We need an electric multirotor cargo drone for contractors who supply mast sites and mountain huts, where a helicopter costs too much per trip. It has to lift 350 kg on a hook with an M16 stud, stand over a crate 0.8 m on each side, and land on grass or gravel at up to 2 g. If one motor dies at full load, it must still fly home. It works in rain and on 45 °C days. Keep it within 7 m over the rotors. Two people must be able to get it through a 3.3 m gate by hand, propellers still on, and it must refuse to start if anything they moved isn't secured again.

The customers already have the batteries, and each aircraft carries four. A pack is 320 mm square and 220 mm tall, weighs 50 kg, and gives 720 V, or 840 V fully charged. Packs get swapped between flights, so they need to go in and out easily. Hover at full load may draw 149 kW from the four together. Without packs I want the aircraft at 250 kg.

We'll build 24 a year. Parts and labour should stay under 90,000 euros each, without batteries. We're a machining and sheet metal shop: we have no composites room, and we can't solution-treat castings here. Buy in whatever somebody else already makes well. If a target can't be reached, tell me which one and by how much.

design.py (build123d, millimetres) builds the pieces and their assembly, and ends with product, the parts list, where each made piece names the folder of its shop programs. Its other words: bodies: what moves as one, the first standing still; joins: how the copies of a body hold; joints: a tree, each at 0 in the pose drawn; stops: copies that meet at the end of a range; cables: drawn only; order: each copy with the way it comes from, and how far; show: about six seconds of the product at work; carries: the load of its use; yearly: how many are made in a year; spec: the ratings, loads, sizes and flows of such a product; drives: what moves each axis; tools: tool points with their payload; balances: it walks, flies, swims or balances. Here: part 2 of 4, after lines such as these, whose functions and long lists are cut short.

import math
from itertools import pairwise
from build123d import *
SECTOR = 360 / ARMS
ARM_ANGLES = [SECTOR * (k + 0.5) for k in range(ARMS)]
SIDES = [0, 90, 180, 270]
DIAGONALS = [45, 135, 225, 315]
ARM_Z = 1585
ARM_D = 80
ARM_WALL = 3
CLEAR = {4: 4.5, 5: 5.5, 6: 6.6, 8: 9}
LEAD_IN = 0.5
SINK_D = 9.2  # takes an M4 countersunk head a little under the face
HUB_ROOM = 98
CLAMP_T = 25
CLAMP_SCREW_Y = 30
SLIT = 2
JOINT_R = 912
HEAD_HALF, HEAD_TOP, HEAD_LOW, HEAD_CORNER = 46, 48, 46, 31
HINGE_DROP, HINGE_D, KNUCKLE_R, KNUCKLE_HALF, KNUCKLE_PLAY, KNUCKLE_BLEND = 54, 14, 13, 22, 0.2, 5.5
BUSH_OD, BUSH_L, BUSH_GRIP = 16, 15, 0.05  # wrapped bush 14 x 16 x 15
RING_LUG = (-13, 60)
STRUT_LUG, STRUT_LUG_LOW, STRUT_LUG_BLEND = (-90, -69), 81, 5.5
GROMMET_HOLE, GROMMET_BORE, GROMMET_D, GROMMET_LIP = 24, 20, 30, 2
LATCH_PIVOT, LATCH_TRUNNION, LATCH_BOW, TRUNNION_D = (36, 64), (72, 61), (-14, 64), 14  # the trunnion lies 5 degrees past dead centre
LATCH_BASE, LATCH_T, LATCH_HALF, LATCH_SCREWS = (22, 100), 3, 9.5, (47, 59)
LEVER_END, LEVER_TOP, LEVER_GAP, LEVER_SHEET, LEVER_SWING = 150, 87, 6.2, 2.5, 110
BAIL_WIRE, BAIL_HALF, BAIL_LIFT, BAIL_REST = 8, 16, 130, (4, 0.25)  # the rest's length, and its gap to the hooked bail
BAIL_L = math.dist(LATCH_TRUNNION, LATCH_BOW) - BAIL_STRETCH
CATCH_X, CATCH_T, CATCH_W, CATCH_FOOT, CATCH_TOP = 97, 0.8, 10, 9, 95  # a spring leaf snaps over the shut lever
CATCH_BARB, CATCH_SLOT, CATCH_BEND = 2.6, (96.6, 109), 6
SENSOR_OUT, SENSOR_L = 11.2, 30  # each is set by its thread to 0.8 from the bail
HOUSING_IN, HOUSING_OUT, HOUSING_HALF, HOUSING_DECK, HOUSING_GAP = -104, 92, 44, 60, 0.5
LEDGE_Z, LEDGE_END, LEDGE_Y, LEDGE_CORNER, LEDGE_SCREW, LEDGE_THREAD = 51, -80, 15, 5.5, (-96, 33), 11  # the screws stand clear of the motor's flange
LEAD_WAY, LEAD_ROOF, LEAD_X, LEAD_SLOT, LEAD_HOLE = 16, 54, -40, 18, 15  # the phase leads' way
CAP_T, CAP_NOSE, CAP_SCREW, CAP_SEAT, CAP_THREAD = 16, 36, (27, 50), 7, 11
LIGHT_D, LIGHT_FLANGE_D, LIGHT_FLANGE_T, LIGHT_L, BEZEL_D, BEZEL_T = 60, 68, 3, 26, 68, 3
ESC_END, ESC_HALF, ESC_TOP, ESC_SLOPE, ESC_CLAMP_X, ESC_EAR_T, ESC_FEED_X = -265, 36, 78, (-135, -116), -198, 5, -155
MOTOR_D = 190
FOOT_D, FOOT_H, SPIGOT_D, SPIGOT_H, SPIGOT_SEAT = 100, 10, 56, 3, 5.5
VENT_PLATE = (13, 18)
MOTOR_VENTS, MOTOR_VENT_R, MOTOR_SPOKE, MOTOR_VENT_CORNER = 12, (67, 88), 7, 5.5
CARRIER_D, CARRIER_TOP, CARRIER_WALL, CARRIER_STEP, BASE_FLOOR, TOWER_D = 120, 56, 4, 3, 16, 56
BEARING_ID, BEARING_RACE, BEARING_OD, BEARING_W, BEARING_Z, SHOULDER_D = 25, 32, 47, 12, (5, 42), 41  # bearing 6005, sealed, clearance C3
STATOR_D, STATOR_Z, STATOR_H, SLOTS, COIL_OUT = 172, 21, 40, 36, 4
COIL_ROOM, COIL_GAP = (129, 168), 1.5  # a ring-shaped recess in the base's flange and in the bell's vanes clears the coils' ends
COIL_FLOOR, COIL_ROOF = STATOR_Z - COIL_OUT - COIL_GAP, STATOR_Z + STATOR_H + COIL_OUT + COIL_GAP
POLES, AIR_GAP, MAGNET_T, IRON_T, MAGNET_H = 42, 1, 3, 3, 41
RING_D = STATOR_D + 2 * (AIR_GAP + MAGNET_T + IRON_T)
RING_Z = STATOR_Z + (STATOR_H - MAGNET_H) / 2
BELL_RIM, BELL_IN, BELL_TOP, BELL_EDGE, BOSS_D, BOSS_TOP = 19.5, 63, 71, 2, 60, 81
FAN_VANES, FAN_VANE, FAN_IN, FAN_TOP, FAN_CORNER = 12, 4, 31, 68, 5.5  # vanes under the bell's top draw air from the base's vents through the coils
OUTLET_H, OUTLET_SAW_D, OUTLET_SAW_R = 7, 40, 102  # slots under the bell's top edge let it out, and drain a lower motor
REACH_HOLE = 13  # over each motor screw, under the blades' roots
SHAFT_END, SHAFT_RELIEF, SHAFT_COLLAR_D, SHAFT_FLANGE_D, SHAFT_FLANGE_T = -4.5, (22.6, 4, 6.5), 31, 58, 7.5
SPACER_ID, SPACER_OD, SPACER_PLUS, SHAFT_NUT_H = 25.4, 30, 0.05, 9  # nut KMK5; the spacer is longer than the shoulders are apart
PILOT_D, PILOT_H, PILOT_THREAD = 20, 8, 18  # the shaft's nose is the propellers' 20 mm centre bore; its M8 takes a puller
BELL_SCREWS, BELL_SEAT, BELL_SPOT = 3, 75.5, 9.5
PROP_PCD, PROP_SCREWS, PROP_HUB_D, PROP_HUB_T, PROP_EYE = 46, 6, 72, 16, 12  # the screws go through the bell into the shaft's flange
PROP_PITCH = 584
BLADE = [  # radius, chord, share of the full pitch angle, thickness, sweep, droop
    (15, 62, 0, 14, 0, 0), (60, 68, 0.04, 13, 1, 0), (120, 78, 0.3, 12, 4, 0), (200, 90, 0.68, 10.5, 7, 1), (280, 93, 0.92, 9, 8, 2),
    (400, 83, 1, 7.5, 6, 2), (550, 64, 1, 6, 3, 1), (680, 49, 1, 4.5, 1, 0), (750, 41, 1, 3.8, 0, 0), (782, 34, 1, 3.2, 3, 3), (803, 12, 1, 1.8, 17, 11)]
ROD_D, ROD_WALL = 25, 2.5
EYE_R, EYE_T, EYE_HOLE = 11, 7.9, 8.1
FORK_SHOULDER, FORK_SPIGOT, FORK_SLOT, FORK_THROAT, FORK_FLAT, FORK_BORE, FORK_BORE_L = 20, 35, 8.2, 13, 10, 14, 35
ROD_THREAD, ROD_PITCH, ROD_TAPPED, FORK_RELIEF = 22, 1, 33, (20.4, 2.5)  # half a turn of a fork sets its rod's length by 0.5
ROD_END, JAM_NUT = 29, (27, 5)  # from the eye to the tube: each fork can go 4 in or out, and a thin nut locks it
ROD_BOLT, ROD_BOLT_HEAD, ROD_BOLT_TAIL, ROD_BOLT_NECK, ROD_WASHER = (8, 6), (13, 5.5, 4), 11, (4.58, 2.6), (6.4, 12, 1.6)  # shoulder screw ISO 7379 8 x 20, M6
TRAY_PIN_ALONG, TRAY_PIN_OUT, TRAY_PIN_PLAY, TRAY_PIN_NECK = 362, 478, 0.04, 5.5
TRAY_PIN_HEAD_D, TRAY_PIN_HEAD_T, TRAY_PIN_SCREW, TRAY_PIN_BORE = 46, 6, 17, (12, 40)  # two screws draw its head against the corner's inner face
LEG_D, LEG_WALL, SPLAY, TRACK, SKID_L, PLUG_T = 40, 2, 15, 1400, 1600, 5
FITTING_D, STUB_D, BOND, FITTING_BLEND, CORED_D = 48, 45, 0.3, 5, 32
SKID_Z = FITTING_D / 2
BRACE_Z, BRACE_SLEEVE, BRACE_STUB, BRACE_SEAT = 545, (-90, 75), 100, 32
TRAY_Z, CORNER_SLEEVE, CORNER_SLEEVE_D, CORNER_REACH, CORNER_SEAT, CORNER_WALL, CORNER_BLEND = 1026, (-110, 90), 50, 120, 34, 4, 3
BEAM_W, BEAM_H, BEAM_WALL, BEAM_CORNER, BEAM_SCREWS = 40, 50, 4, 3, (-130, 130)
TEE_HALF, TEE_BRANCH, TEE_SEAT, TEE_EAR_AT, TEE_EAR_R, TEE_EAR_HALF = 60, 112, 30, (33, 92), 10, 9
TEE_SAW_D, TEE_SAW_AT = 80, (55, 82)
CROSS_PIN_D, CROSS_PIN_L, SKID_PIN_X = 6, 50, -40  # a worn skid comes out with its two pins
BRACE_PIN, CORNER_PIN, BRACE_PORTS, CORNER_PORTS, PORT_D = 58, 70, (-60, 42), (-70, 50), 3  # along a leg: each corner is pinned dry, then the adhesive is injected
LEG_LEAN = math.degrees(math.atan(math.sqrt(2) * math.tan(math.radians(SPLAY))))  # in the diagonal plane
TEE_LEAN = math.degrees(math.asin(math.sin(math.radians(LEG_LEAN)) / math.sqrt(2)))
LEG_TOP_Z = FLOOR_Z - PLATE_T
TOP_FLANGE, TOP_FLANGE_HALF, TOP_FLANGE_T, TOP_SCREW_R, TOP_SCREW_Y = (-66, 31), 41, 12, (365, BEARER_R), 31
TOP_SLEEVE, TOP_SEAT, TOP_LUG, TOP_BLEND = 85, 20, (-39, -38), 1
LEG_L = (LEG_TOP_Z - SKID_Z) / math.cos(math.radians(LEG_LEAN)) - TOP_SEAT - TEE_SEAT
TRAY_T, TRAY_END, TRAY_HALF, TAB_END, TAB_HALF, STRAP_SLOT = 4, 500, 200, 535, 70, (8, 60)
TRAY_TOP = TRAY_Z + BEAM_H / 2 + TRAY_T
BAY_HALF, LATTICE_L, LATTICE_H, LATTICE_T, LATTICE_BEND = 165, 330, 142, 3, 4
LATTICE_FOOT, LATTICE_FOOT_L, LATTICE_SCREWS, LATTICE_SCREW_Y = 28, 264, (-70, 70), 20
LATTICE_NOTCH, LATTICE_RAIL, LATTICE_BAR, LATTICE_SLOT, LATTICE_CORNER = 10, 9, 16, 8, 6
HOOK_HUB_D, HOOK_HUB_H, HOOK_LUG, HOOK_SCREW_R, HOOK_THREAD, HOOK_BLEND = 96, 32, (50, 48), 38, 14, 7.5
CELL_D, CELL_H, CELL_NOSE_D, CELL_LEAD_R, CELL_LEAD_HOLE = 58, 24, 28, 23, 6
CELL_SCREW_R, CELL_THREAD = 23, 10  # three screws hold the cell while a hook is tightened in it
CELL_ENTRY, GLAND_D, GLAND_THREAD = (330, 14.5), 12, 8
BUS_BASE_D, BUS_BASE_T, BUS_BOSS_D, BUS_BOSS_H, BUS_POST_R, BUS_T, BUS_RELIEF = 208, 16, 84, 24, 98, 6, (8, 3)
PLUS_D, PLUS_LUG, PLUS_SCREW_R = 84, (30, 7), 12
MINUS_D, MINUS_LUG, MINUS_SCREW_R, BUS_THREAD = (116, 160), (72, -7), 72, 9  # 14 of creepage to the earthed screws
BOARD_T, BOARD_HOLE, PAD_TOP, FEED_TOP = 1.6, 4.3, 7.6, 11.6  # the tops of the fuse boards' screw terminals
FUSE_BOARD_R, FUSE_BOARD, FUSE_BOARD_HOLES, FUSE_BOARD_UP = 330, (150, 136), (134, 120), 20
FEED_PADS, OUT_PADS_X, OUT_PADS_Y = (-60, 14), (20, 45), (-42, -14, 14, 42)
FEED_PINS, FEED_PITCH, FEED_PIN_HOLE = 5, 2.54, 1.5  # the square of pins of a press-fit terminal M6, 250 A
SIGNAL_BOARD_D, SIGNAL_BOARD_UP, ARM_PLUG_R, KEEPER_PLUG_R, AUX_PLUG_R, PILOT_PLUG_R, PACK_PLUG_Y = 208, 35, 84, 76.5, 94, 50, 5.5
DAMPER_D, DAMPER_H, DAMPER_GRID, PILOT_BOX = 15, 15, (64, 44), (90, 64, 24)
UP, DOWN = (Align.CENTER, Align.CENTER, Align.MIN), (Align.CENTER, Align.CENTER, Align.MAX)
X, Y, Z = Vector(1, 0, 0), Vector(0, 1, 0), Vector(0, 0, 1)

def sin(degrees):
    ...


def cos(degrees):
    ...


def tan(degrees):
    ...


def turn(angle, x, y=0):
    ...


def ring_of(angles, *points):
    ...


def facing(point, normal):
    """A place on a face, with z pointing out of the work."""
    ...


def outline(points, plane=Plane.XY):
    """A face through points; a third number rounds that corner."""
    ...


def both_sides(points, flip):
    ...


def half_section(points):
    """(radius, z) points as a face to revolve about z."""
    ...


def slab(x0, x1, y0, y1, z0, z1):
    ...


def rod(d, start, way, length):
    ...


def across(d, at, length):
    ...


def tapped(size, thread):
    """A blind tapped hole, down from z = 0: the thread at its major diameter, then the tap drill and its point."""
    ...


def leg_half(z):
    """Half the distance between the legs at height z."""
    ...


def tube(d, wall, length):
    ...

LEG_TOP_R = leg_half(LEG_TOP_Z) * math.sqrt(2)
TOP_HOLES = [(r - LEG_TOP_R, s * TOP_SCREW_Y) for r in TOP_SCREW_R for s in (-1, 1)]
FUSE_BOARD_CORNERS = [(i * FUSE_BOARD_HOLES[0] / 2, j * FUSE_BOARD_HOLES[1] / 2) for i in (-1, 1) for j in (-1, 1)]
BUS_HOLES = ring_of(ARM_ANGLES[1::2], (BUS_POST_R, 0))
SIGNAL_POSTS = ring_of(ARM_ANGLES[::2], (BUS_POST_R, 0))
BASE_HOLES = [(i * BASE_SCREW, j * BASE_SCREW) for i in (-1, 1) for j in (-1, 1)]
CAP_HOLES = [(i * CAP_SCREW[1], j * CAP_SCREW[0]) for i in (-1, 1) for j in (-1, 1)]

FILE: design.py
def make_tip_cover():
    """Its back lies on z = 0; x is upright on the aircraft."""
    with BuildPart() as cover:
        with BuildSketch():
            RectangleRounded(2 * HOUSING_DECK, 2 * HOUSING_HALF, 3)
        with BuildSketch(Plane.XY.offset(CAP_T)):
            RectangleRounded(2 * HOUSING_DECK - 2, 2 * CAP_NOSE, 6)
        loft()
        with Locations((0, 0, CAP_T)):
            Cone(BEZEL_D / 2, BEZEL_D / 2 - 1, BEZEL_T, align=UP)
            with Locations(*CAP_HOLES):
                CounterBoreHole(CLEAR[4] / 2, 8.5 / 2, CAP_T - CAP_SEAT)
        Cylinder(LIGHT_D / 2 + 0.3, 2 * CAP_T, align=UP, mode=Mode.SUBTRACT)
        Cylinder(LIGHT_FLANGE_D / 2 + 0.3, LIGHT_FLANGE_T, align=UP, mode=Mode.SUBTRACT)
        with BuildSketch():
            with Locations(*[(side * (CAP_SCREW[1] - 3), 0) for side in (-1, 1)]):
                RectangleRounded(18, 2 * CAP_SCREW[0] - 16, 3)
        extrude(amount=CAP_T - 3, mode=Mode.SUBTRACT)
    return cover.part


TOWER_TOP = BEARING_Z[1] + BEARING_W
BASE_FOOT_SIDE = [(SPIGOT_D / 2 - LEAD_IN, -SPIGOT_H), (SPIGOT_D / 2, LEAD_IN - SPIGOT_H), (SPIGOT_D / 2, 0), (FOOT_D / 2, 0), (FOOT_D / 2, FOOT_H),
                  (FOOT_D / 2 + VENT_PLATE[0] - FOOT_H, VENT_PLATE[0]), (MOTOR_D / 2 - LEAD_IN, VENT_PLATE[0]), (MOTOR_D / 2, VENT_PLATE[0] + LEAD_IN), (MOTOR_D / 2, VENT_PLATE[1])]
BASE_TOP_SIDE = [(CARRIER_D / 2 - 0.03 - LEAD_IN, CARRIER_TOP), (CARRIER_D / 2 - 0.03, CARRIER_TOP - LEAD_IN), (CARRIER_D / 2 - 0.03, STATOR_Z), (CARRIER_D / 2 + CARRIER_STEP, STATOR_Z),
                 (CARRIER_D / 2 + CARRIER_STEP, VENT_PLATE[1])]
SEAT_D = BEARING_OD - 0.02  # N7; a retaining compound for 180 C holds the rings when the hot seat has grown
BASE_TOP_SEAT = [(SEAT_D / 2 + LEAD_IN, TOWER_TOP), (SEAT_D / 2, TOWER_TOP - LEAD_IN), (SEAT_D / 2, BEARING_Z[1]), (SHOULDER_D / 2, BEARING_Z[1])]
BASE_LOW_SEAT = [(SEAT_D / 2 + LEAD_IN, -SPIGOT_H), (SEAT_D / 2, LEAD_IN - SPIGOT_H), (SEAT_D / 2, BEARING_Z[0] + BEARING_W), (SHOULDER_D / 2, BEARING_Z[0] + BEARING_W)]


def between_spokes(radii, count, spoke, corner):
    with BuildSketch() as opening:
        Circle(radii[1])
        Circle(radii[0], mode=Mode.SUBTRACT)
        apex = spoke / 2 / sin(180 / count)
        add(outline([(apex, 0), *[(apex + MOTOR_D, side * MOTOR_D * tan(180 / count)) for side in (-1, 1)]]), mode=Mode.INTERSECT)
        fillet([v for v in opening.vertices() if abs(v.Y) > 1], corner)
    return opening.sketch


def motor_vent():
    return between_spokes(MOTOR_VENT_R, MOTOR_VENTS, MOTOR_SPOKE, MOTOR_VENT_CORNER)


def coil_room():
    inner, outer = (d / 2 for d in COIL_ROOM)
    return half_section([(inner, COIL_FLOOR), (outer, COIL_FLOOR), (outer, COIL_ROOF), (inner, COIL_ROOF)])


def make_motor_base():
    well = [(CARRIER_D / 2 - CARRIER_WALL, CARRIER_TOP), (CARRIER_D / 2 - CARRIER_WALL, BASE_FLOOR), (TOWER_D / 2, BASE_FLOOR), (TOWER_D / 2, TOWER_TOP)]
    with BuildPart() as base:
        revolve(half_section(BASE_FOOT_SIDE + BASE_TOP_SIDE[::-1] + well + BASE_TOP_SEAT + BASE_LOW_SEAT[::-1]), Axis.Z)
        revolve(coil_room(), Axis.Z, mode=Mode.SUBTRACT)
        with BuildSketch():
            with PolarLocations(0, MOTOR_VENTS):
                add(motor_vent())
            with Locations(*BASE_HOLES):
                Circle(CLEAR[6] / 2)
            with Locations((LEAD_X, 0)):
                Circle(LEAD_HOLE / 2)
        extrude(amount=VENT_PLATE[1], mode=Mode.SUBTRACT)
    return base.part


BELL_OUTSIDE = [(BOSS_D / 2 - LEAD_IN, BOSS_TOP), (BOSS_D / 2, BOSS_TOP - LEAD_IN), (BOSS_D / 2, BELL_TOP), (MOTOR_D / 2 - BELL_EDGE, BELL_TOP), (MOTOR_D / 2, BELL_TOP - BELL_EDGE), (MOTOR_D / 2, BELL_RIM)]
BELL_INSIDE = [(RING_D / 2 + 0.03 + LEAD_IN, BELL_RIM), (RING_D / 2 + 0.03, BELL_RIM + LEAD_IN), (RING_D / 2 + 0.03, RING_Z + MAGNET_H), (RING_D / 2 - IRON_T, RING_Z + MAGNET_H), (RING_D / 2 - IRON_T, BELL_IN)]
BELL_HUB = [(PILOT_D / 2 + LEAD_IN, BELL_IN), (PILOT_D / 2, BELL_IN + LEAD_IN), (PILOT_D / 2, BOSS_TOP)]
BELL_GROOVE = (BELL_RIM + 8, 1.5, 0.5)  # z, width, depth
PROP_HOLES = [turn(360 / PROP_SCREWS * (k + 0.5), PROP_PCD / 2) for k in range(PROP_SCREWS)]
BELL_HOLES = [turn(360 / BELL_SCREWS * k, PROP_PCD / 2) for k in range(BELL_SCREWS)]
FAN_START = 180 / FAN_VANES


def fan_pocket():
    return between_spokes((FAN_IN, RING_D / 2 - IRON_T - 0.5), FAN_VANES, FAN_VANE, FAN_CORNER)


def make_bell():
    with BuildPart() as bell:
        revolve(half_section(BELL_OUTSIDE + BELL_INSIDE + BELL_HUB), Axis.Z)
        z, wide, deep = BELL_GROOVE
        revolve(half_section([(MOTOR_D / 2 - deep, z), (MOTOR_D, z), (MOTOR_D, z + wide), (MOTOR_D / 2 - deep, z + wide)]), Axis.Z, mode=Mode.SUBTRACT)
        with BuildSketch(Plane.XY.offset(FAN_TOP)):
            with PolarLocations(0, FAN_VANES, FAN_START):
                add(fan_pocket())
        extrude(amount=BELL_IN - FAN_TOP, mode=Mode.SUBTRACT)
        revolve(coil_room(), Axis.Z, mode=Mode.SUBTRACT)
        with Locations((0, 0, FAN_TOP)), PolarLocations(OUTLET_SAW_R, FAN_VANES, FAN_START):
            Cylinder(OUTLET_SAW_D / 2, OUTLET_H, align=DOWN, mode=Mode.SUBTRACT)
        with Locations((0, 0, BOSS_TOP)):
            with Locations(*PROP_HOLES):
                Hole(CLEAR[6] / 2)
            with Locations(*BELL_HOLES):
                CounterBoreHole(CLEAR[5] / 2, BELL_SPOT / 2, BOSS_TOP - BELL_SEAT)
            with Locations(*BASE_HOLES):
                Hole(REACH_HOLE / 2)
    return bell.part


JOURNAL_D, NOSE_TOP, SHAFT_FLANGE_Z = BEARING_ID - 0.01, BOSS_TOP + PILOT_H, BELL_IN - SHAFT_FLANGE_T  # the journal slides into the inner rings, which the nut clamps
SHAFT_LOW = [(BEARING_ID / 2 - 1, SHAFT_END), (BEARING_ID / 2, SHAFT_END + 1), (BEARING_ID / 2, SHAFT_RELIEF[1]), (SHAFT_RELIEF[0] / 2, SHAFT_RELIEF[1]), (SHAFT_RELIEF[0] / 2, SHAFT_RELIEF[2]),
             (JOURNAL_D / 2, SHAFT_RELIEF[2]), (JOURNAL_D / 2, TOWER_TOP), (SHAFT_COLLAR_D / 2, TOWER_TOP), (SHAFT_COLLAR_D / 2, SHAFT_FLANGE_Z), (SHAFT_FLANGE_D / 2, SHAFT_FLANGE_Z)]
SHAFT_TOP = [(PILOT_D / 2 - 0.02 - LEAD_IN, NOSE_TOP), (PILOT_D / 2 - 0.02, NOSE_TOP - LEAD_IN), (PILOT_D / 2 - 0.02, BELL_IN), (SHAFT_FLANGE_D / 2, BELL_IN)]


def make_motor_shaft():  # its flange takes the propeller's thrust, torque and tilting moment
    with BuildPart() as shaft:
        revolve(half_section([(0, SHAFT_END), *SHAFT_LOW, *SHAFT_TOP[::-1], (0, NOSE_TOP)]), Axis.Z)
        with Locations((0, 0, NOSE_TOP)):
            add(tapped(8, PILOT_THREAD), mode=Mode.SUBTRACT)
        for holes, size in ((PROP_HOLES, 6), (BELL_HOLES, 5)):
            with Locations(*[(x, y, BELL_IN) for x, y in holes]):
                Hole(size / 2, SHAFT_FLANGE_T + 1)
    return shaft.part


SPACER_L = BEARING_Z[1] - BEARING_Z[0] - BEARING_W + SPACER_PLUS


def make_bearing_spacer():  # lets the shaft's nut clamp both inner rings without loading the balls
    with BuildPart() as spacer:
        Cylinder(SPACER_OD / 2, SPACER_L, align=UP)
        Hole(SPACER_ID / 2)
    return spacer.part


# ================================================================ rods
FORK_NECK, FORK_END = FORK_SHOULDER + FORK_RELIEF[1], FORK_SHOULDER + FORK_SPIGOT
FORK_PROFILE = [(FORK_SHOULDER, ROD_D / 2), (FORK_SHOULDER, FORK_RELIEF[0] / 2), (FORK_NECK, FORK_RELIEF[0] / 2), (FORK_NECK, ROD_THREAD / 2), (FORK_END - 1, ROD_THREAD / 2), (FORK_END, ROD_THREAD / 2 - 1)]


def ball_ended(r, profile):
    """A turned piece along x with a ball at the origin, drilled for a pin along z."""
    with BuildPart() as blank:
        with BuildSketch():
            with BuildLine():
                CenterArc((0, 0), r, 90, 90)
                Polyline((0, r), *profile, (profile[-1][0], 0), (-r, 0))
            make_face()
        revolve(axis=Axis.X)
        Hole(EYE_HOLE / 2)
    return blank.part


def make_fork():
    with BuildPart() as fork:
        add(ball_ended(ROD_D / 2, FORK_PROFILE))
        add(rod(FORK_BORE, (FORK_END, 0, 0), -X, FORK_BORE_L), mode=Mode.SUBTRACT)
        for z0, z1 in ((-FORK_SLOT / 2, FORK_SLOT / 2), (FORK_FLAT, ROD_D), (-ROD_D, -FORK_FLAT)):
            add(slab(-ROD_D, FORK_THROAT, -ROD_D, ROD_D, z0, z1), mode=Mode.SUBTRACT)
    return fork.part


TRAY_HALF_SPAN = leg_half(TRAY_Z)
CORNER_HALF = BEAM_W / 2 + CORNER_WALL
TRAY_PIN_FACE = TRAY_PIN_OUT - TRAY_HALF_SPAN - CORNER_HALF  # from the eye to the corner's outer face
TRAY_PIN_BACK, TRAY_PIN_R = TRAY_PIN_FACE + 2 * CORNER_HALF, EYE_R - TRAY_PIN_PLAY / 2
TRAY_PIN_END = TRAY_PIN_BACK + TRAY_PIN_HEAD_T
TRAY_PIN_PROFILE = [(TRAY_PIN_BACK, TRAY_PIN_R), (TRAY_PIN_BACK, TRAY_PIN_HEAD_D / 2), (TRAY_PIN_END, TRAY_PIN_HEAD_D / 2)]


def make_tray_pin():
    """Its shank is plain where the strut bends it."""
    with BuildPart() as pin:
        add(ball_ended(TRAY_PIN_R, TRAY_PIN_PROFILE))
        for z0, z1 in ((EYE_T / 2, ROD_D), (-ROD_D, -EYE_T / 2)):
            add(slab(-ROD_D, TRAY_PIN_FACE - TRAY_PIN_NECK, -ROD_D, ROD_D, z0, z1), mode=Mode.SUBTRACT)
        add(rod(TRAY_PIN_BORE[0], (TRAY_PIN_END, 0, 0), -X, TRAY_PIN_BORE[1]), mode=Mode.SUBTRACT)
        add([rod(6, (TRAY_PIN_BACK, 0, way * TRAY_PIN_SCREW), X, TRAY_PIN_HEAD_T) for way in (-1, 1)], mode=Mode.SUBTRACT)
    return pin.part


def on_arm(angle, x, y=0, z=0):
    return Vector(*turn(angle, x, y), ARM_Z + z)


def strut_ends(angle):
    """An arm strut's two pins, and the way that the tray's side faces there."""
    side = 90 * round(angle / 90)
    foot = Vector(*turn(side, TRAY_PIN_OUT, math.copysign(TRAY_PIN_ALONG, angle - side)), TRAY_Z)
    return on_arm(angle, JOINT_R + STRUT_LUG[0], 0, STRUT_LUG[1]), foot, Vector(*turn(side, 1), 0)


def ring_ends(angle):
    return on_arm(angle, JOINT_R + RING_LUG[0], RING_LUG[1]), on_arm(angle + SECTOR, JOINT_R + RING_LUG[0], -RING_LUG[1])


def centre_ends(angle):
    return Vector(*turn(angle, LEG_TOP_R + TOP_LUG[0]), LEG_TOP_Z + TOP_LUG[1]), Vector(*turn(angle, HOOK_LUG[0]), TRAY_TOP + HOOK_LUG[1])


RING_ROD_L, ARM_STRUT_L, CENTRE_STRUT_L = ((a - b).length - 2 * ROD_END for a, b, *_ in (ring_ends(0), strut_ends(ARM_ANGLES[0]), centre_ends(0)))


def tray_pin_holes():
    """Along a tray beam from its middle, and up from its axis: a pin's two screws, which lie as the eye of its strut does."""
    top, foot, out = strut_ends(ARM_ANGLES[0])
    way = (top - foot).cross(out).normalized() * TRAY_PIN_SCREW
    return [(TRAY_PIN_ALONG + side * way.Y, side * way.Z) for side in (-1, 1)]


def tapped_tube(length):
    with BuildPart() as piece:
        add(tube(ROD_D, ROD_WALL, length))
        with Locations(facing((0, 0, 0), -X), facing((length, 0, 0), X)):
            Hole((ROD_THREAD - ROD_PITCH) / 2, ROD_TAPPED + 4 * ROD_PITCH)
            Hole(ROD_THREAD / 2, ROD_TAPPED)
    return piece.part


def make_ring_rod():
    return tapped_tube(RING_ROD_L)


def make_arm_strut():
    return tapped_tube(ARM_STRUT_L)


def make_centre_strut():
    return tapped_tube(CENTRE_STRUT_L)

# ================================================================ landing gear and tray
BRACE_L, BEAM_L, SKID_TUBE_L = 2 * (leg_half(BRACE_Z) - BRACE_SEAT), 2 * (TRAY_HALF_SPAN - CORNER_SEAT - BOND), SKID_L - 2 * PLUG_T
LEG_UP = Vector(-sin(LEG_LEAN), 0, cos(LEG_LEAN))  # in the corner fittings, x points outward along the diagonal
STUB_WAYS = [Vector(*turn(side * 135, 1), 0) for side in (-1, 1)]
TEE_UP = Vector(sin(TEE_LEAN), 0, cos(TEE_LEAN))
TEE_OUT = Y.cross(TEE_UP)
TEE_KNOB = TEE_OUT * TEE_EAR_AT[0] + TEE_UP * TEE_EAR_AT[1]
LEG_SEAT = LEG_D + BOND


LEG_HOLES_AT = [(z - SKID_Z) / cos(LEG_LEAN) - TEE_SEAT + pin for z, pin in ((BRACE_Z, BRACE_PIN), (TRAY_Z, CORNER_PIN))]


def make_leg():
    with BuildPart() as leg:
        add(tube(LEG_D, LEG_WALL, LEG_L))
        add([across(CROSS_PIN_D, (x, 0), FITTING_D) for x in LEG_HOLES_AT], mode=Mode.SUBTRACT)
    return leg.part


def make_brace():
    return tube(LEG_D, LEG_WALL, BRACE_L)


SKID_HOLES = [SKID_TUBE_L / 2 + end * (TRACK / 2 - SKID_PIN_X) for end in (-1, 1)]


def make_skid():
    with BuildPart() as skid:
        add(tube(LEG_D, LEG_WALL, SKID_TUBE_L))
        add([across(CROSS_PIN_D, (x, 0), FITTING_D) for x in SKID_HOLES], mode=Mode.SUBTRACT)
    return skid.part


# A tray pin bears on the walls of both beam and corner; jig pins line their reamed holes up while the adhesive cures
BEAM_CROSS_HOLES = [(end * x, z, d) for end in (-1, 1) for x, z, d in ((TRAY_PIN_ALONG, 0, 2 * EYE_R), *[(*at, CLEAR[6]) for at in tray_pin_holes()])]


def make_tray_beam():
    with BuildPart() as beam:
        with BuildSketch(Plane.YZ):
            RectangleRounded(BEAM_W, BEAM_H, BEAM_CORNER)
            Rectangle(BEAM_W - 2 * BEAM_WALL, BEAM_H - 2 * BEAM_WALL, mode=Mode.SUBTRACT)
        extrude(amount=BEAM_L / 2, both=True)
        add([across(d, (x, z), BEAM_W) for x, z, d in BEAM_CROSS_HOLES], mode=Mode.SUBTRACT)
        with Locations(*[(x, 0, BEAM_H / 2) for x in BEAM_SCREWS]):
            Hole(4 / 2, BEAM_WALL + 1)
    return beam.part


def junctions(part):
    """Where the branches of a fitting run into each other."""
    return [e for e in part.edges() if e.geom_type not in (GeomType.LINE, GeomType.CIRCLE)]


def tee_body():
    """The tee as cast, without its bores; x runs along the skid toward its middle."""
    with BuildPart() as body:
        add(rod(FITTING_D, (-TEE_HALF, 0, 0), X, 2 * TEE_HALF))
        add(rod(STUB_D, (0, 0, 0), TEE_UP, TEE_BRANCH))
        fillet(junctions(body.part), FITTING_BLEND)
        with BuildSketch(Plane(origin=TEE_UP * TEE_EAR_AT[1], x_dir=TEE_OUT, z_dir=Y)):
            with Locations((TEE_EAR_AT[0] / 2, 0)):
                SlotCenterToCenter(TEE_EAR_AT[0], 2 * TEE_EAR_R)
        extrude(amount=TEE_EAR_HALF, both=True)
    return body.part


def tee_cores():
    return [(rod(LEG_SEAT, TEE_UP * TEE_SEAT, TEE_UP, 2 * TEE_BRANCH) + rod(CORED_D, (0, 0, 0), TEE_UP, 2 * TEE_BRANCH), TEE_UP), (rod(LEG_SEAT, (-3 * TEE_HALF, 0, 0), X, 6 * TEE_HALF), X)]


def make_skid_tee():
    with BuildPart() as tee:
        add(tee_body())
        add([core for core, _ in tee_cores()], mode=Mode.SUBTRACT)
        with BuildSketch(Plane(origin=TEE_OUT * TEE_SAW_AT[0] + TEE_UP * TEE_SAW_AT[1], x_dir=TEE_UP, z_dir=Y)):  # the slit, as the saw leaves it
            with Locations((TEE_BRANCH / 2, 0)):
                SlotCenterToCenter(TEE_BRANCH, TEE_SAW_D)
        extrude(amount=SLIT / 2, both=True, mode=Mode.SUBTRACT)
        add([rod(CLEAR[6], TEE_KNOB, Y, LEG_D), rod(6, TEE_KNOB, -Y, LEG_D), across(CROSS_PIN_D, (SKID_PIN_X, 0), CROSS_PIN_L)], mode=Mode.SUBTRACT)
    return tee.part


def brace_corner_body():
    with BuildPart() as body:
        add(rod(FITTING_D, LEG_UP * BRACE_SLEEVE[0], LEG_UP, BRACE_SLEEVE[1] - BRACE_SLEEVE[0]))
        add([rod(STUB_D, (0, 0, 0), way, BRACE_STUB) for way in STUB_WAYS])
        fillet(junctions(body.part), FITTING_BLEND)
    return body.part


def leg_core():
    return rod(LEG_SEAT, LEG_UP * -2 * CORNER_REACH, LEG_UP, 4 * CORNER_REACH), LEG_UP


def sleeve_holes(pin, ports):
    """A corner's hole for the pin through the leg, and its ports for the adhesive."""
    return [rod(CROSS_PIN_D, LEG_UP * pin - Y * LEG_D, Y, 2 * LEG_D), *[rod(PORT_D, LEG_UP * at, Y, LEG_D) for at in ports]]


def brace_corner_cores():
    return [(rod(LEG_SEAT, way * BRACE_SEAT, way, 2 * BRACE_STUB) + rod(CORED_D - 6, (0, 0, 0), way, 2 * BRACE_STUB), way) for way in STUB_WAYS] + [leg_core()]


def make_brace_corner():
    with BuildPart() as corner:
        add(brace_corner_body())
        add([core for core, _ in brace_corner_cores()], mode=Mode.SUBTRACT)
        add(sleeve_holes(BRACE_PIN, BRACE_PORTS), mode=Mode.SUBTRACT)
    return corner.part


def tray_corner_body():
    plan = [(CORNER_HALF, CORNER_HALF, CORNER_HALF - 2), (-CORNER_REACH, CORNER_HALF), (-CORNER_REACH, -CORNER_HALF), (-CORNER_HALF, -CORNER_HALF, FITTING_BLEND), (-CORNER_HALF, -CORNER_REACH), (CORNER_HALF, -CORNER_REACH)]
    with BuildPart() as body:
        extrude(outline([(*turn(-45, *p[:2]), *p[2:]) for p in plan]), amount=BEAM_H / 2 + CORNER_WALL, both=True)
        add(rod(CORNER_SLEEVE_D, LEG_UP * CORNER_SLEEVE[0], LEG_UP, CORNER_SLEEVE[1] - CORNER_SLEEVE[0]))
        fillet(junctions(body.part), CORNER_BLEND)
    return body.part


def tray_corner_cores():
    cores = []
    for way in STUB_WAYS:
        with BuildPart() as core:
            with BuildSketch(Plane(origin=way * CORNER_SEAT, x_dir=Z.cross(way), z_dir=way)):
                RectangleRounded(BEAM_W + BOND, BEAM_H + BOND, BEAM_CORNER)
            extrude(amount=2 * CORNER_REACH)
            with BuildSketch(Plane(origin=(0, 0, 0), x_dir=Z.cross(way), z_dir=way)):
                RectangleRounded(BEAM_W - 16, BEAM_H - 10, BEAM_CORNER)
            extrude(amount=CORNER_REACH)
        cores.append((core.part, way))
    return cores + [leg_core()]


CORNER_CROSS_HOLES = [(way * (TRAY_HALF_SPAN - x) - other * CORNER_HALF + Z * z, other, d) for way, other in zip(STUB_WAYS, STUB_WAYS[::-1])  # mouth, direction and size
                      for x, z, d in ((TRAY_PIN_ALONG, 0, 2 * EYE_R), *[(*at, CLEAR[6]) for at in tray_pin_holes()])]


def make_tray_corner():
    with BuildPart() as corner:
        add(tray_corner_body())
        add([core for core, _ in tray_corner_cores()], mode=Mode.SUBTRACT)
        add([rod(d, mouth, way, 2 * CORNER_HALF) for mouth, way, d in CORNER_CROSS_HOLES], mode=Mode.SUBTRACT)
        add(sleeve_holes(CORNER_PIN, CORNER_PORTS), mode=Mode.SUBTRACT)
    return corner.part


def leg_socket_body():
    with BuildPart() as body:
        add(rod(FITTING_D, (0, 0, 0), -LEG_UP, TOP_SLEEVE))
        add(slab(-TOP_SLEEVE, TOP_SLEEVE, -TOP_SLEEVE, TOP_SLEEVE, -TOP_FLANGE_T / 2, TOP_SLEEVE), mode=Mode.SUBTRACT)
        with BuildSketch():
            with Locations((sum(TOP_FLANGE) / 2, 0)):
                RectangleRounded(TOP_FLANGE[1] - TOP_FLANGE[0], 2 * TOP_FLANGE_HALF, 10)
        extrude(amount=-TOP_FLANGE_T)
        corner = (TOP_LUG[0] - EYE_R, TOP_LUG[1] - EYE_R)
        extrude(outline([(corner[0], -TOP_FLANGE_T), (*corner, EYE_R), (0, corner[1]), (0, -TOP_FLANGE_T)], Plane.XZ), amount=(EYE_T - 0.1) / 2, both=True)
        under_flange = body.faces().filter_by(Plane.XY).sort_by_distance((0, TOP_SCREW_Y, -TOP_FLANGE_T))[0].inner_wires().edges()
        beside_lug = body.edges().filter_by(Axis((0, 0, 0), LEG_UP)).filter_by(lambda edge: 1 < abs(edge.center().Y) < EYE_T)
        fillet([*under_flange, *beside_lug], TOP_BLEND)
    return body.part


def leg_socket_cores():
    return [(rod(LEG_SEAT, LEG_UP * -TOP_SEAT, -LEG_UP, 2 * TOP_SLEEVE) + rod(CORED_D, LEG_UP * 8, -LEG_UP, 2 * TOP_SLEEVE), -LEG_UP)]


def make_leg_socket():
    with BuildPart() as socket:
        add(leg_socket_body())
        add([core for core, _ in leg_socket_cores()], mode=Mode.SUBTRACT)
        add(rod(EYE_HOLE, (TOP_LUG[0], -EYE_T, TOP_LUG[1]), Y, 2 * EYE_T), mode=Mode.SUBTRACT)
        with Locations(*TOP_HOLES):
            Hole(8 / 2, TOP_FLANGE_T)
    return socket.part


BAY_MID = TRAY_END - LATTICE_L / 2
LATTICE_PLACES = [Rot(0, 0, side) * place for side in SIDES for place in (Pos(BAY_MID, BAY_HALF), Pos(BAY_MID, -BAY_HALF) * Rot(0, 0, 180), Pos(BAY_HALF + LATTICE_T + 1, 0) * Rot(0, 0, 90))]
LATTICE_HOLES = [tuple((place * Pos(x, LATTICE_SCREW_Y)).position)[:2] for place in LATTICE_PLACES for x in LATTICE_SCREWS]
BEAM_HOLES = ring_of(SIDES, *[(TRAY_HALF_SPAN, y) for y in BEAM_SCREWS])
HOOK_HOLES, CELL_HOLES = ring_of(SIDES, (HOOK_SCREW_R, 0)), ring_of(DIAGONALS[1:], (CELL_SCREW_R, 0))


def make_tray_floor():
    with BuildPart() as floor:
        with BuildSketch():
            Rectangle(2 * TRAY_END, 2 * TRAY_END)
            with PolarLocations(TRAY_END * math.sqrt(2), len(DIAGONALS), DIAGONALS[0]):
                Circle(TRAY_END - TRAY_HALF, mode=Mode.SUBTRACT)
            with PolarLocations(TRAY_END, len(SIDES)):
                RectangleRounded(2 * (TAB_END - TRAY_END), 2 * TAB_HALF, 8)
            with PolarLocations((TRAY_END + TAB_END) / 2, len(SIDES)):  # for the packs' straps
                SlotOverall(*STRAP_SLOT[::-1], rotation=90, mode=Mode.SUBTRACT)
            for holes, d in ((LATTICE_HOLES, 4), (HOOK_HOLES, CLEAR[8]), ([(0, 0)], CELL_NOSE_D + 1)):
                with Locations(*holes):
                    Circle(d / 2, mode=Mode.SUBTRACT)
        extrude(amount=TRAY_T)
        with Locations(*[(x, y, TRAY_T) for x, y in BEAM_HOLES]):  # the packs slide over these screws
            CounterSinkHole(CLEAR[4] / 2, SINK_D / 2, counter_sink_angle=90)
    return floor.part


def lattice_web():
    """A wall's upright face: an X in a frame, with slots for straps in its top rail and end posts."""
    border = 2 * LATTICE_RAIL + LATTICE_SLOT
    low, high, half = LATTICE_NOTCH + LATTICE_RAIL + 3, LATTICE_H - border, LATTICE_L / 2 - border
    mid, slope = (low + high) / 2, math.degrees(math.atan2(high - low, 2 * half))
    with BuildSketch() as windows:
        with Locations((0, mid)):
            Rectangle(2 * half, high - low)
            for side in (-1, 1):
                Rectangle(LATTICE_L, LATTICE_BAR, rotation=side * slope, mode=Mode.SUBTRACT)
        fillet(windows.vertices(), LATTICE_CORNER)
        with Locations(*[(side * (LATTICE_L - border) / 2, (low + LATTICE_H - LATTICE_RAIL) / 2) for side in (-1, 1)]):
            SlotOverall(LATTICE_H - LATTICE_RAIL - low, LATTICE_SLOT, rotation=90)
        with Locations((0, LATTICE_H - border / 2)), GridLocations(2 * half / 3, 0, 3, 1):
            SlotOverall(2 * half / 3 - 30, LATTICE_SLOT)
    root = LATTICE_BEND + LATTICE_T
    edge = [(LATTICE_FOOT_L / 2, root, 0), (LATTICE_FOOT_L / 2, LATTICE_NOTCH, 0), (LATTICE_L / 2, LATTICE_NOTCH, 3), (LATTICE_L / 2, LATTICE_H, 3)]
    with BuildSketch() as web:
        add(outline(both_sides(edge, (-1, 1))))
        add(windows.sketch, mode=Mode.SUBTRACT)
    return web.sketch


def make_lattice_wall():
    """Along x, the bay's side at y = 0, its foot toward +y."""
    root = LATTICE_BEND + LATTICE_T
    with BuildPart() as wall:
        with BuildSketch(Plane.XZ):
            add(lattice_web())
        extrude(amount=-LATTICE_T)
        with BuildSketch(Plane.YZ):
            with Locations((root, root)):
                Circle(root)
                Circle(LATTICE_BEND, mode=Mode.SUBTRACT)
            Rectangle(root, root, align=Align.MIN, mode=Mode.INTERSECT)
            with Locations((root, 0)):
                Rectangle(LATTICE_FOOT - root, LATTICE_T, align=Align.MIN)
        extrude(amount=LATTICE_FOOT_L / 2, both=True)
        with Locations(*[(x, LATTICE_SCREW_Y, LATTICE_T) for x in LATTICE_SCREWS]):
            Hole(CLEAR[4] / 2, LATTICE_T)
    return wall.part


def make_hook_block():
    """Gathers the four centre struts over the load cell; its ribs lie along x and y."""
    reach, top = HOOK_LUG[0] + EYE_R, HOOK_LUG[1] + EYE_R
    with BuildPart() as block:
        for height, hub in ((top, None), (HOOK_HUB_H, HOOK_HUB_D)):
            with BuildSketch() as plan:
                for angle in (0, 90):
                    Rectangle(2 * reach, EYE_T, rotation=angle)
                if hub:
                    Circle(hub / 2)
                fillet([v for v in plan.vertices() if math.hypot(v.X, v.Y) < reach - 1], HOOK_BLEND)
            extrude(amount=height)
        for plane in (Plane.XZ, Plane.YZ):
            with BuildSketch(plane):
                with Locations((0, top)):
                    Rectangle(2 * reach, 2 * EYE_R)
                with Locations((0, HOOK_LUG[1])):
                    SlotCenterToCenter(2 * HOOK_LUG[0], 2 * EYE_R, mode=Mode.SUBTRACT)
                with Locations(*[(side * HOOK_LUG[0], HOOK_LUG[1]) for side in (-1, 1)]):
                    Circle(EYE_HOLE / 2)
            extrude(amount=EYE_T, both=True, mode=Mode.SUBTRACT)
        Cylinder(CELL_D / 2 + 0.2, CELL_H, align=UP, mode=Mode.SUBTRACT)
        with Locations(*[facing((*turn(angle, HOOK_SCREW_R), 0), -Z) for angle in DIAGONALS]):
            add(tapped(8, HOOK_THREAD), mode=Mode.SUBTRACT)
        with Locations(turn(DIAGONALS[0], CELL_LEAD_R)):
            Cylinder(CELL_LEAD_HOLE / 2, HOOK_HUB_H, align=UP, mode=Mode.SUBTRACT)
        with Locations(*CELL_HOLES):
            Cylinder(CLEAR[6] / 2, HOOK_HUB_H, align=UP, mode=Mode.SUBTRACT)
    return block.part


# ================================================================ bus plates and boards
PLUS_LUGS, MINUS_LUGS = ring_of(SIDES + DIAGONALS, PLUS_LUG), ring_of(SIDES + DIAGONALS, MINUS_LUG)
PLUS_HOLES, MINUS_HOLES = ring_of(SIDES[::2], (PLUS_SCREW_R, 0)), ring_of(ARM_ANGLES[::2], (MINUS_SCREW_R, MINUS_LUG[1]))
DAMPER_HOLES = [(i * DAMPER_GRID[0] / 2, j * DAMPER_GRID[1] / 2) for i in (-1, 1) for j in (-1, 1)]


def make_bus_insulator():
    with BuildPart() as base:
        Cylinder(BUS_BASE_D / 2, BUS_BASE_T, align=UP)
        Cylinder(BUS_BOSS_D / 2, BUS_BOSS_H, align=UP)
        for z, lugs, screws in ((BUS_BOSS_H, PLUS_LUGS, PLUS_HOLES), (BUS_BASE_T, MINUS_LUGS, MINUS_HOLES)):
            with Locations((0, 0, z)):
                with Locations(*lugs):
                    Hole(BUS_RELIEF[0] / 2, BUS_RELIEF[1])
                with Locations(*screws):
                    add(tapped(4, BUS_THREAD), mode=Mode.SUBTRACT)
        for holes, d in ((BUS_HOLES, CLEAR[4]), (SIGNAL_POSTS, 4)):
            with Locations(*holes):
                Cylinder(d / 2, BUS_BASE_T, align=UP, mode=Mode.SUBTRACT)
    return base.part


def bus_plate(outer, inner, lugs, screws):
    with BuildPart() as plate:
        with BuildSketch():
            Circle(outer / 2)
            if inner:
                Circle(inner / 2, mode=Mode.SUBTRACT)
            for holes, d in ((lugs, 6), (screws, CLEAR[4])):
                with Locations(*holes):
                    Circle(d / 2, mode=Mode.SUBTRACT)
        extrude(amount=BUS_T)
    return plate.part


def make_plus_plate():
    return bus_plate(PLUS_D, 0, PLUS_LUGS, PLUS_HOLES)


def make_minus_plate():
    return bus_plate(*MINUS_D[::-1], MINUS_LUGS, MINUS_HOLES)


def make_fuse_board():
    with BuildPart() as board:
        with BuildSketch():
            Rectangle(*FUSE_BOARD)
            with Locations(*FUSE_BOARD_CORNERS):
                Circle(BOARD_HOLE / 2, mode=Mode.SUBTRACT)
            with Locations(*[(FEED_PADS[0], pole * FEED_PADS[1]) for pole in (-1, 1)]), GridLocations(FEED_PITCH, FEED_PITCH, FEED_PINS, FEED_PINS):
                Circle(FEED_PIN_HOLE / 2, mode=Mode.SUBTRACT)
        extrude(amount=BOARD_T)
    return board.part


def make_signal_board():
    with BuildPart() as board:
        with BuildSketch():
            Circle(SIGNAL_BOARD_D / 2)
            with Locations(*SIGNAL_POSTS, *DAMPER_HOLES):
                Circle(BOARD_HOLE / 2, mode=Mode.SUBTRACT)
        extrude(amount=BOARD_T)
    return board.part


# ================================================================ bought parts
SCREW_HEADS = {  # head diameter, head height, key
    "ISO4762": {4: (7, 4, 3), 5: (8.5, 5, 4), 6: (10, 6, 5), 8: (13, 8, 6)},
    "ISO7380": {4: (7.6, 2.2, 2.5), 6: (10.5, 3.3, 4)},
    "ISO10642": {4: (8.96, 2.48, 2.5), 6: (13.44, 3.72, 4)},
    "ISO4026": {6: (6, 8.5, 3)}}
SCREWS = {  # those without a lock nut go in with thread locker, which is not drawn
    "Clamp screw": "ISO7380 M6x14", "Wall screw": "ISO7380 M4x10", "Hatch screw": "ISO7380 M4x6", "Leg screw": "ISO4762 M8x16", "Bearer screw": "ISO4762 M8x65", "Clamp pinch screw": "ISO4762 M5x25",
    "Sleeve pinch screw": "ISO4762 M6x25", "Dowel screw": "ISO7380 M6x10", "Latch screw": "ISO7380 M6x10", "Keeper screw": "ISO4762 M6x16", "Tray screw": "ISO10642 M4x10",
    "Lattice screw": "ISO7380 M4x8", "Hook screw": "ISO4762 M8x16", "Housing screw": "ISO4762 M8x25", "Liner screw": "ISO4762 M6x20", "Controller screw": "ISO4762 M6x14",
    "Cover screw": "ISO4762 M4x16", "Motor screw": "ISO4762 M6x30", "Bell screw": "ISO4762 M5x20", "Propeller screw": "ISO10642 M6x40", "Unit screw": "ISO4762 M4x8",
    "Insulator screw": "ISO4762 M4x20", "Bus screw": "ISO4762 M4x14", "Terminal screw": "ISO4762 M6x8", "Board screw": "ISO4762 M4x6", "Earth screw": "ISO4762 M4x6",
    "Root screw": "ISO4026 M6x12", "Tray pin screw": "ISO4762 M6x55", "Cell screw": "ISO4762 M6x16"}
LOCK_NUTS = {6: (10, 5.2, 7), 12: (18, 10.8, 14.4)}  # ISO 7040: across flats, hexagon's height, height


def make_screw(name):
    kind, size = SCREWS[name].split(" M")
    d, length = map(int, size.split("x"))
    head, high, key = SCREW_HEADS[kind][d]
    shank = [(0, -length), (d / 2 - 0.5, -length), (d / 2, 0.5 - length)]
    crown = {"ISO4762": [(d / 2, 0), (head / 2, 0), (head / 2, 0.9 * high), (0.45 * head, high), (0, high)],
             "ISO7380": [(d / 2, 0), (head / 2, 0), (head / 2, 0.15 * high), (0.43 * head, 0.65 * high, 0.3 * head), (0.25 * head, high), (0, high)],
             "ISO10642": [(d / 2, -high), (head / 2, 0), (0, 0)], "ISO4026": [(d / 2, 0), (0, 0)]}[kind]
    with BuildPart() as screw:
        revolve(half_section(shank + crown), Axis.Z)
        with BuildSketch(Plane.XY.offset(crown[-1][1])):
            RegularPolygon(key / 2, 6, major_radius=False)
        extrude(amount=-0.55 * high, mode=Mode.SUBTRACT)
    return screw.part


def make_lock_nut(d):
    flats, hexagon, high = LOCK_NUTS[d]
    with BuildPart() as nut:
        with BuildSketch():
            RegularPolygon(flats / 2, 6, major_radius=False)
        extrude(amount=hexagon)
        with Locations((0, 0, hexagon)):
            Cone(0.47 * flats, 0.4 * flats, high - hexagon, align=UP)
        Hole(d / 2)
    return nut.part


def ring(inner, outer, high):
    with BuildPart() as piece:
        Cylinder(outer / 2, high, align=UP)
        Hole(inner / 2)
    return piece.part


def make_rod_bolt():
    """Its ground shoulder ends on z = 0."""
    (d, size), (head, high, key), (neck, bare), grip = ROD_BOLT, ROD_BOLT_HEAD, ROD_BOLT_NECK, 2 * FORK_FLAT
    with BuildPart() as bolt:
        revolve(half_section([(0, -ROD_BOLT_TAIL), (size / 2 - 0.5, -ROD_BOLT_TAIL), (size / 2, 0.5 - ROD_BOLT_TAIL), (size / 2, -bare), (neck / 2, -bare), (neck / 2, 0), (d / 2, 0), (d / 2, grip),
                              (head / 2, grip), (head / 2, grip + high - 0.5), (head / 2 - 0.5, grip + high), (0, grip + high)]), Axis.Z)
        with BuildSketch(Plane.XY.offset(grip + high)):
            RegularPolygon(key / 2, 6, major_radius=False)
        extrude(amount=-0.6 * high, mode=Mode.SUBTRACT)
    return bolt.part


def make_rod_washer():
    return ring(*ROD_WASHER)


def make_bearing_inner():
    return ring(BEARING_ID, BEARING_RACE, BEARING_W)


def make_bearing_outer():
    return ring(BEARING_RACE + 0.5, BEARING_OD, BEARING_W)


def make_hinge_bush():
    return ring(HINGE_D, BUSH_OD + BUSH_GRIP, BUSH_L)


def make_shaft_nut():  # KMK5, with a locking insert; its face on z = 0
    with BuildPart() as nut:
        revolve(half_section([(BEARING_ID / 2, 0), (BEARING_RACE / 2 - 0.2, 0), (19, -1.8), (19, -SHAFT_NUT_H), (BEARING_ID / 2, -SHAFT_NUT_H)]), Axis.Z)
        with PolarLocations(19, 4):
            Box(4, 5, 20, mode=Mode.SUBTRACT)
    return nut.part


def make_stator():
    yoke, shoe, seat = CARRIER_D / 2 + 5, STATOR_D / 2 - 2.5, CARRIER_TOP - STATOR_Z
    with BuildPart() as stator:
        with BuildSketch():
            Circle(STATOR_D / 2)
            Circle(CARRIER_D / 2, mode=Mode.SUBTRACT)
            with PolarLocations(STATOR_D / 2, SLOTS, 180 / SLOTS):
                Rectangle(STATOR_D - 2 * yoke, 2, mode=Mode.SUBTRACT)
        extrude(amount=STATOR_H)
        with Locations((0, 0, STATOR_H / 2)), PolarLocations((yoke + shoe) / 2, SLOTS):  # a coil on each tooth
            Box(shoe - yoke - 3, 9, STATOR_H + 2 * COIL_OUT)
        add(slab(-yoke - 2, LEAD_X + 6, -9, 9, seat + 0.5, seat + COIL_OUT))  # the phases' terminal block, in the bore above the carrier
    return stator.part


def make_magnet_ring():
    with BuildPart() as rotor:
        with BuildSketch():
            Circle(RING_D / 2)
            Circle(RING_D / 2 - IRON_T, mode=Mode.SUBTRACT)
            with PolarLocations(STATOR_D / 2 + AIR_GAP, POLES):
                Rectangle(MAGNET_T + 1, 10, align=(Align.MIN, Align.CENTER))
        extrude(amount=MAGNET_H)
    return rotor.part


def blade_section(hand, radius, chord, share, thick, sweep, droop):
    """An aerofoil across x; hand is 1 for a propeller that turns anticlockwise from above."""
    angle = share * math.degrees(math.atan(PROP_PITCH / (2 * math.pi * radius)))
    camber = 0.035 * chord * min(1, 2 * share)
    points = []
    for side, stations in ((1, (1, 0.8, 0.55, 0.3, 0.12, 0.03, 0)), (-1, (0.03, 0.12, 0.3, 0.55, 0.8, 1))):
        for s in stations:
            half = 5 * thick * (0.297 * math.sqrt(s) - 0.126 * s - 0.352 * s**2 + 0.284 * s**3 - 0.103 * s**4) + 0.4 * s
            y, z = turn(angle, chord * (0.5 - s), camber * (4 * s * (1 - s) - 0.7) + side * half)
            points.append((radius, hand * (y - sweep), z - droop))
    return Face(Wire([Edge.make_spline([Vector(p) for p in points], parameters=list(range(len(points)))), Edge.make_line(points[-1], points[0])]))


def propeller(hand, mounted):
    """Top face up, its middle at the origin; mounted is -1 where the motor lies below it and 1 where above."""
    with BuildPart() as blade:
        loft([blade_section(hand, *row) for row in BLADE[:-2]])
        loft([blade_section(hand, *row) for row in BLADE[-3:]])
    with BuildPart() as prop:
        Cylinder(PROP_HUB_D / 2, PROP_HUB_T)
        with PolarLocations(0, 2):
            add(blade.part)
        with Locations(Location((0, 0, -mounted * PROP_HUB_T / 2), (90 + 90 * mounted, 0, 0))):
            Hole(PROP_EYE / 2)
            with Locations(*PROP_HOLES):
                CounterSinkHole(CLEAR[6] / 2, SCREW_HEADS["ISO10642"][6][0] / 2, counter_sink_angle=90)
        add(rod(PILOT_D, Z * (mounted * PROP_HUB_T / 2), -mounted * Z, PILOT_H + 1), mode=Mode.SUBTRACT)
    return prop.part


def make_upper_propeller():
    return propeller(-1, -1)


def make_lower_propeller():
    return propeller(1, 1)


def make_controller():
    seat, nose = HUB_ROOM / 2, HOUSING_IN - 0.3
    with BuildPart() as case:
        side = [(ESC_END, 0), (ESC_END, ESC_TOP, 12), (ESC_SLOPE[0], ESC_TOP, 10), (ESC_SLOPE[1], HOUSING_DECK + 1, 10), (nose, HOUSING_DECK + 1), (nose, 0)]
        extrude(outline(side, Plane.XZ), amount=ESC_HALF, both=True)
        section = [(ESC_HALF, 31, 3), (ESC_HALF, ESC_TOP - 10, 6), (ESC_HALF - 9, ESC_TOP, 4)]
        extrude(outline(both_sides(section, (-1, 1)), Plane.YZ), amount=-2 * ESC_END, both=True, mode=Mode.INTERSECT)
        Cylinder(ARM_D / 2 + 3, -4 * ESC_END, rotation=(0, 90, 0), mode=Mode.SUBTRACT)
        with Locations((0, 0, ESC_TOP)), GridLocations(0, 8, 1, 6):  # cooling fins
            Box(-4 * ESC_END, 4, 12, mode=Mode.SUBTRACT)
        with Locations((ESC_CLAMP_X, 0, 0)):
            Box(CLAMP_T + 1, 4 * ESC_HALF, 2 * seat, mode=Mode.SUBTRACT)
            for way in (-1, 1):
                with Locations((0, way * (CLAMP_SCREW_Y + 3), seat + ESC_EAR_T)):
                    Box(16, 20, ESC_TOP, align=UP, mode=Mode.SUBTRACT)
        with BuildSketch(Plane.XY.offset(LEDGE_Z)):
            with Locations(*[(LEDGE_SCREW[0] - 6, way * LEDGE_SCREW[1]) for way in (-1, 1)]):
                RectangleRounded(28, 13, 5)
        extrude(amount=ESC_EAR_T)
        add([rod(CLEAR[6], (x, way * y, 0), Z, ESC_TOP) for x, y in (LEDGE_SCREW, (ESC_CLAMP_X, CLAMP_SCREW_Y)) for way in (-1, 1)], mode=Mode.SUBTRACT)
    return case.part


def make_tip_light():
    with BuildPart() as light:
        revolve(half_section([(0, 0), (LIGHT_FLANGE_D / 2, 0), (LIGHT_FLANGE_D / 2, LIGHT_FLANGE_T), (LIGHT_D / 2, LIGHT_FLANGE_T), (LIGHT_D / 2, LIGHT_L - 6), (LIGHT_D / 4, LIGHT_L, 20), (0, LIGHT_L)]), Axis.Z)
        with Locations((0, 0, LIGHT_L)), GridLocations(0, 12, 1, 3):  # flutes of the lens
            Box(LIGHT_D, 3, 4, mode=Mode.SUBTRACT)
    return light.part


def make_grommet():
    """Bent to an arm tube that runs along x; its hole looks along z."""
    with BuildPart() as grommet:
        add(tube(ARM_D + 2 * GROMMET_LIP, ARM_WALL + 2 * GROMMET_LIP, 2 * GROMMET_D).moved(Pos(-GROMMET_D, 0, 0)))
        Cylinder(GROMMET_D / 2, ARM_D, align=UP, mode=Mode.INTERSECT)
        add(tube(ARM_D, ARM_WALL, 2 * GROMMET_D).moved(Pos(-GROMMET_D, 0, 0)) - rod(GROMMET_HOLE, (0, 0, 0), Z, ARM_D), mode=Mode.SUBTRACT)
        Cylinder(GROMMET_BORE / 2, ARM_D, align=UP, mode=Mode.SUBTRACT)
    return grommet.part


def bail_height(x):
    """Of the hooked bail's middle line."""
    (tx, tz), (bx, bz) = LATCH_TRUNNION, LATCH_BOW
    return tz + (bz - tz) * (x - tx) / (bx - tx)


def make_latch_base():
    (x, z), (long, gap), front = LATCH_PIVOT, BAIL_REST, LATCH_BASE[0]
    with BuildPart() as base:
        add(slab(*LATCH_BASE, -LATCH_HALF, LATCH_HALF, HEAD_TOP, HEAD_TOP + LATCH_T))
        extrude(outline([(x - 9, HEAD_TOP), (x - 6, z + 6, 5), (x + 5, z + 6, 5), (x + 5, HEAD_TOP)], Plane.XZ), amount=LEVER_GAP - 0.2, both=True)
        half = BAIL_HALF + BAIL_WIRE / 2  # an unhooked bail lies on this rest, not on the sensor
        add(slab(front, front + long, -half, half, HEAD_TOP, bail_height(front + long) - BAIL_WIRE / 2 - gap))
        add(across(6, LATCH_PIVOT, 2 * (LEVER_GAP + LEVER_SHEET) + 1.6))
        add([rod(CLEAR[6], (at, 0, 0), Z, z) for at in LATCH_SCREWS], mode=Mode.SUBTRACT)
    return base.part

def make_latch_lever():
    (px, pz), (tx, tz), rest, half = LATCH_PIVOT, LATCH_TRUNNION, HEAD_TOP + LATCH_T, LEVER_GAP + LEVER_SHEET
    side = [(px - 7, pz + 7, 6.5), (px - 7, pz - 7, 6.5), (tx - 14, pz - 7), (tx - 10, rest), (tx + 10, rest, 6), (tx + 20, LEVER_TOP - 6, 6), (LEVER_END, LEVER_TOP - 4, 1.5),
            (LEVER_END, LEVER_TOP, 1.5), (tx + 14, LEVER_TOP, 12), (tx - 6, pz + 7, 12)]
    with BuildPart() as lever:
        extrude(outline(side, Plane.XZ), amount=half, both=True)
        add(slab(0, tx + 12, -LEVER_GAP, LEVER_GAP, 0, 2 * LEVER_TOP), mode=Mode.SUBTRACT)
        add(slab(*CATCH_SLOT, -CATCH_W / 2 - 0.5, CATCH_W / 2 + 0.5, 0, 2 * LEVER_TOP), mode=Mode.SUBTRACT)
        add([across(6.1, LATCH_PIVOT, 4 * half), across(TRUNNION_D + 0.1, LATCH_TRUNNION, 4 * half)], mode=Mode.SUBTRACT)
    return lever.part


def make_latch_catch():
    """The shutting lever pushes the barb's slope aside; a thumb on its top frees the lever."""
    foot, under, back = HEAD_TOP + LATCH_T, LEVER_TOP + 0.2, CATCH_X + CATCH_T
    side = [(CATCH_X - CATCH_FOOT, foot), (back, foot, 2 + CATCH_T), (back, CATCH_TOP), (CATCH_X, CATCH_TOP), (CATCH_X - CATCH_BARB, under + 0.6), (CATCH_X - CATCH_BARB, under),
            (CATCH_X, under), (CATCH_X, foot + CATCH_T, 2), (CATCH_X - CATCH_FOOT, foot + CATCH_T)]
    with BuildPart() as catch:
        extrude(outline(side, Plane.XZ), amount=CATCH_W / 2, both=True)
    return catch.part


def make_latch_bail():
    """A U-bolt toward -x, nutted in a trunnion at the origin."""
    with BuildPart() as bail:
        with BuildLine():
            path = FilletPolyline((11, -BAIL_HALF), (-BAIL_L, -BAIL_HALF), (-BAIL_L, BAIL_HALF), (11, BAIL_HALF), radius=BAIL_WIRE + 1)
        with BuildSketch(Plane.YZ.offset(11)):
            with Locations((-BAIL_HALF, 0)):
                Circle(BAIL_WIRE / 2)
        sweep(path=path)
        add(across(TRUNNION_D, (0, 0), 2 * BAIL_HALF + TRUNNION_D))
        with BuildSketch(Plane.YZ.offset(4)):
            with GridLocations(2 * BAIL_HALF, 0, 2, 1):
                RegularPolygon(13 / 2, 6, major_radius=False, rotation=30)
        extrude(amount=5)
    return bail.part


def make_latch_sensor():
    """Its lock nut seats on z = 0."""
    with BuildPart() as sensor:
        add(rod(5, (0, 0, SENSOR_OUT), -Z, SENSOR_L))
        with BuildSketch():
            RegularPolygon(7 / 2, 6, major_radius=False)
        extrude(amount=2.5)
    return sensor.part


def make_lead_gland():
    """Its hexagon seats on z = 0, under the hub's floor."""
    with BuildPart() as gland:
        revolve(half_section([(0, GLAND_THREAD), (GLAND_D / 2, GLAND_THREAD), (GLAND_D / 2, -6), (6.7, -6), (6.7, -19, 3), (0, -19)]), Axis.Z)
        for z, high in ((0, 4.6), (-5.6, 6.6)):
            with BuildSketch(Plane.XY.offset(z)):
                RegularPolygon(14 / 2, 6, major_radius=False)
            extrude(amount=-high)
        Hole(6.5 / 2)
    return gland.part


def make_tee_knob():
    with BuildPart() as knob:
        revolve(half_section([(0, -20), (3, -20), (3, 0), (6, 0), (6, 10), (11.4, 10), (12, 10.6), (12, 14.4), (11.4, 15), (0, 15)]), Axis.Z)
        with PolarLocations(12, 36):
            Box(0.7, 0.7, 40, rotation=(0, 0, 45), mode=Mode.SUBTRACT)
    return knob.part


def make_skid_plug():
    bore, deep = LEG_D / 2 - LEG_WALL + 0.25, 13  # the ribs stand proud of the bore, and bend
    ribs = [p for z in (-3, -6, -9, -12) for p in ((bore - 1.2, z + 0.9), (bore, z + 0.9), (bore, z), (bore - 1.2, z))]
    with BuildPart() as plug:
        revolve(half_section([(0, PLUG_T), (LEG_D / 2, PLUG_T, 2), (LEG_D / 2, 0), (bore - 1.2, 0), *ribs, (bore - 1.2, -deep), (bore - 2.8, -deep), (bore - 2.8, 0), (0, 0)]), Axis.Z)
    return plug.part


def make_cross_pin():
    wall, taper = 1.2, 1.3
    with BuildPart() as pin:
        Cylinder(CROSS_PIN_D / 2, CROSS_PIN_L)
        chamfer(pin.edges().filter_by(GeomType.CIRCLE), taper, wall / 2)
        Hole(CROSS_PIN_D / 2 - wall)
        add(slab(-0.36, 0.36, -CROSS_PIN_D, 0, -CROSS_PIN_L, CROSS_PIN_L), mode=Mode.SUBTRACT)
    return pin.part


def make_load_cell():
    with BuildPart() as cell:
        Cylinder(CELL_D / 2, CELL_H, align=UP)
        Cylinder(CELL_NOSE_D / 2, TRAY_T, align=DOWN)
        add(rod(16, (0, 0, -TRAY_T), Z, CELL_H), mode=Mode.SUBTRACT)  # M16 for the cargo hook
        add([rod(6, (*at, CELL_H), -Z, CELL_THREAD) for at in CELL_HOLES], mode=Mode.SUBTRACT)
    return cell.part
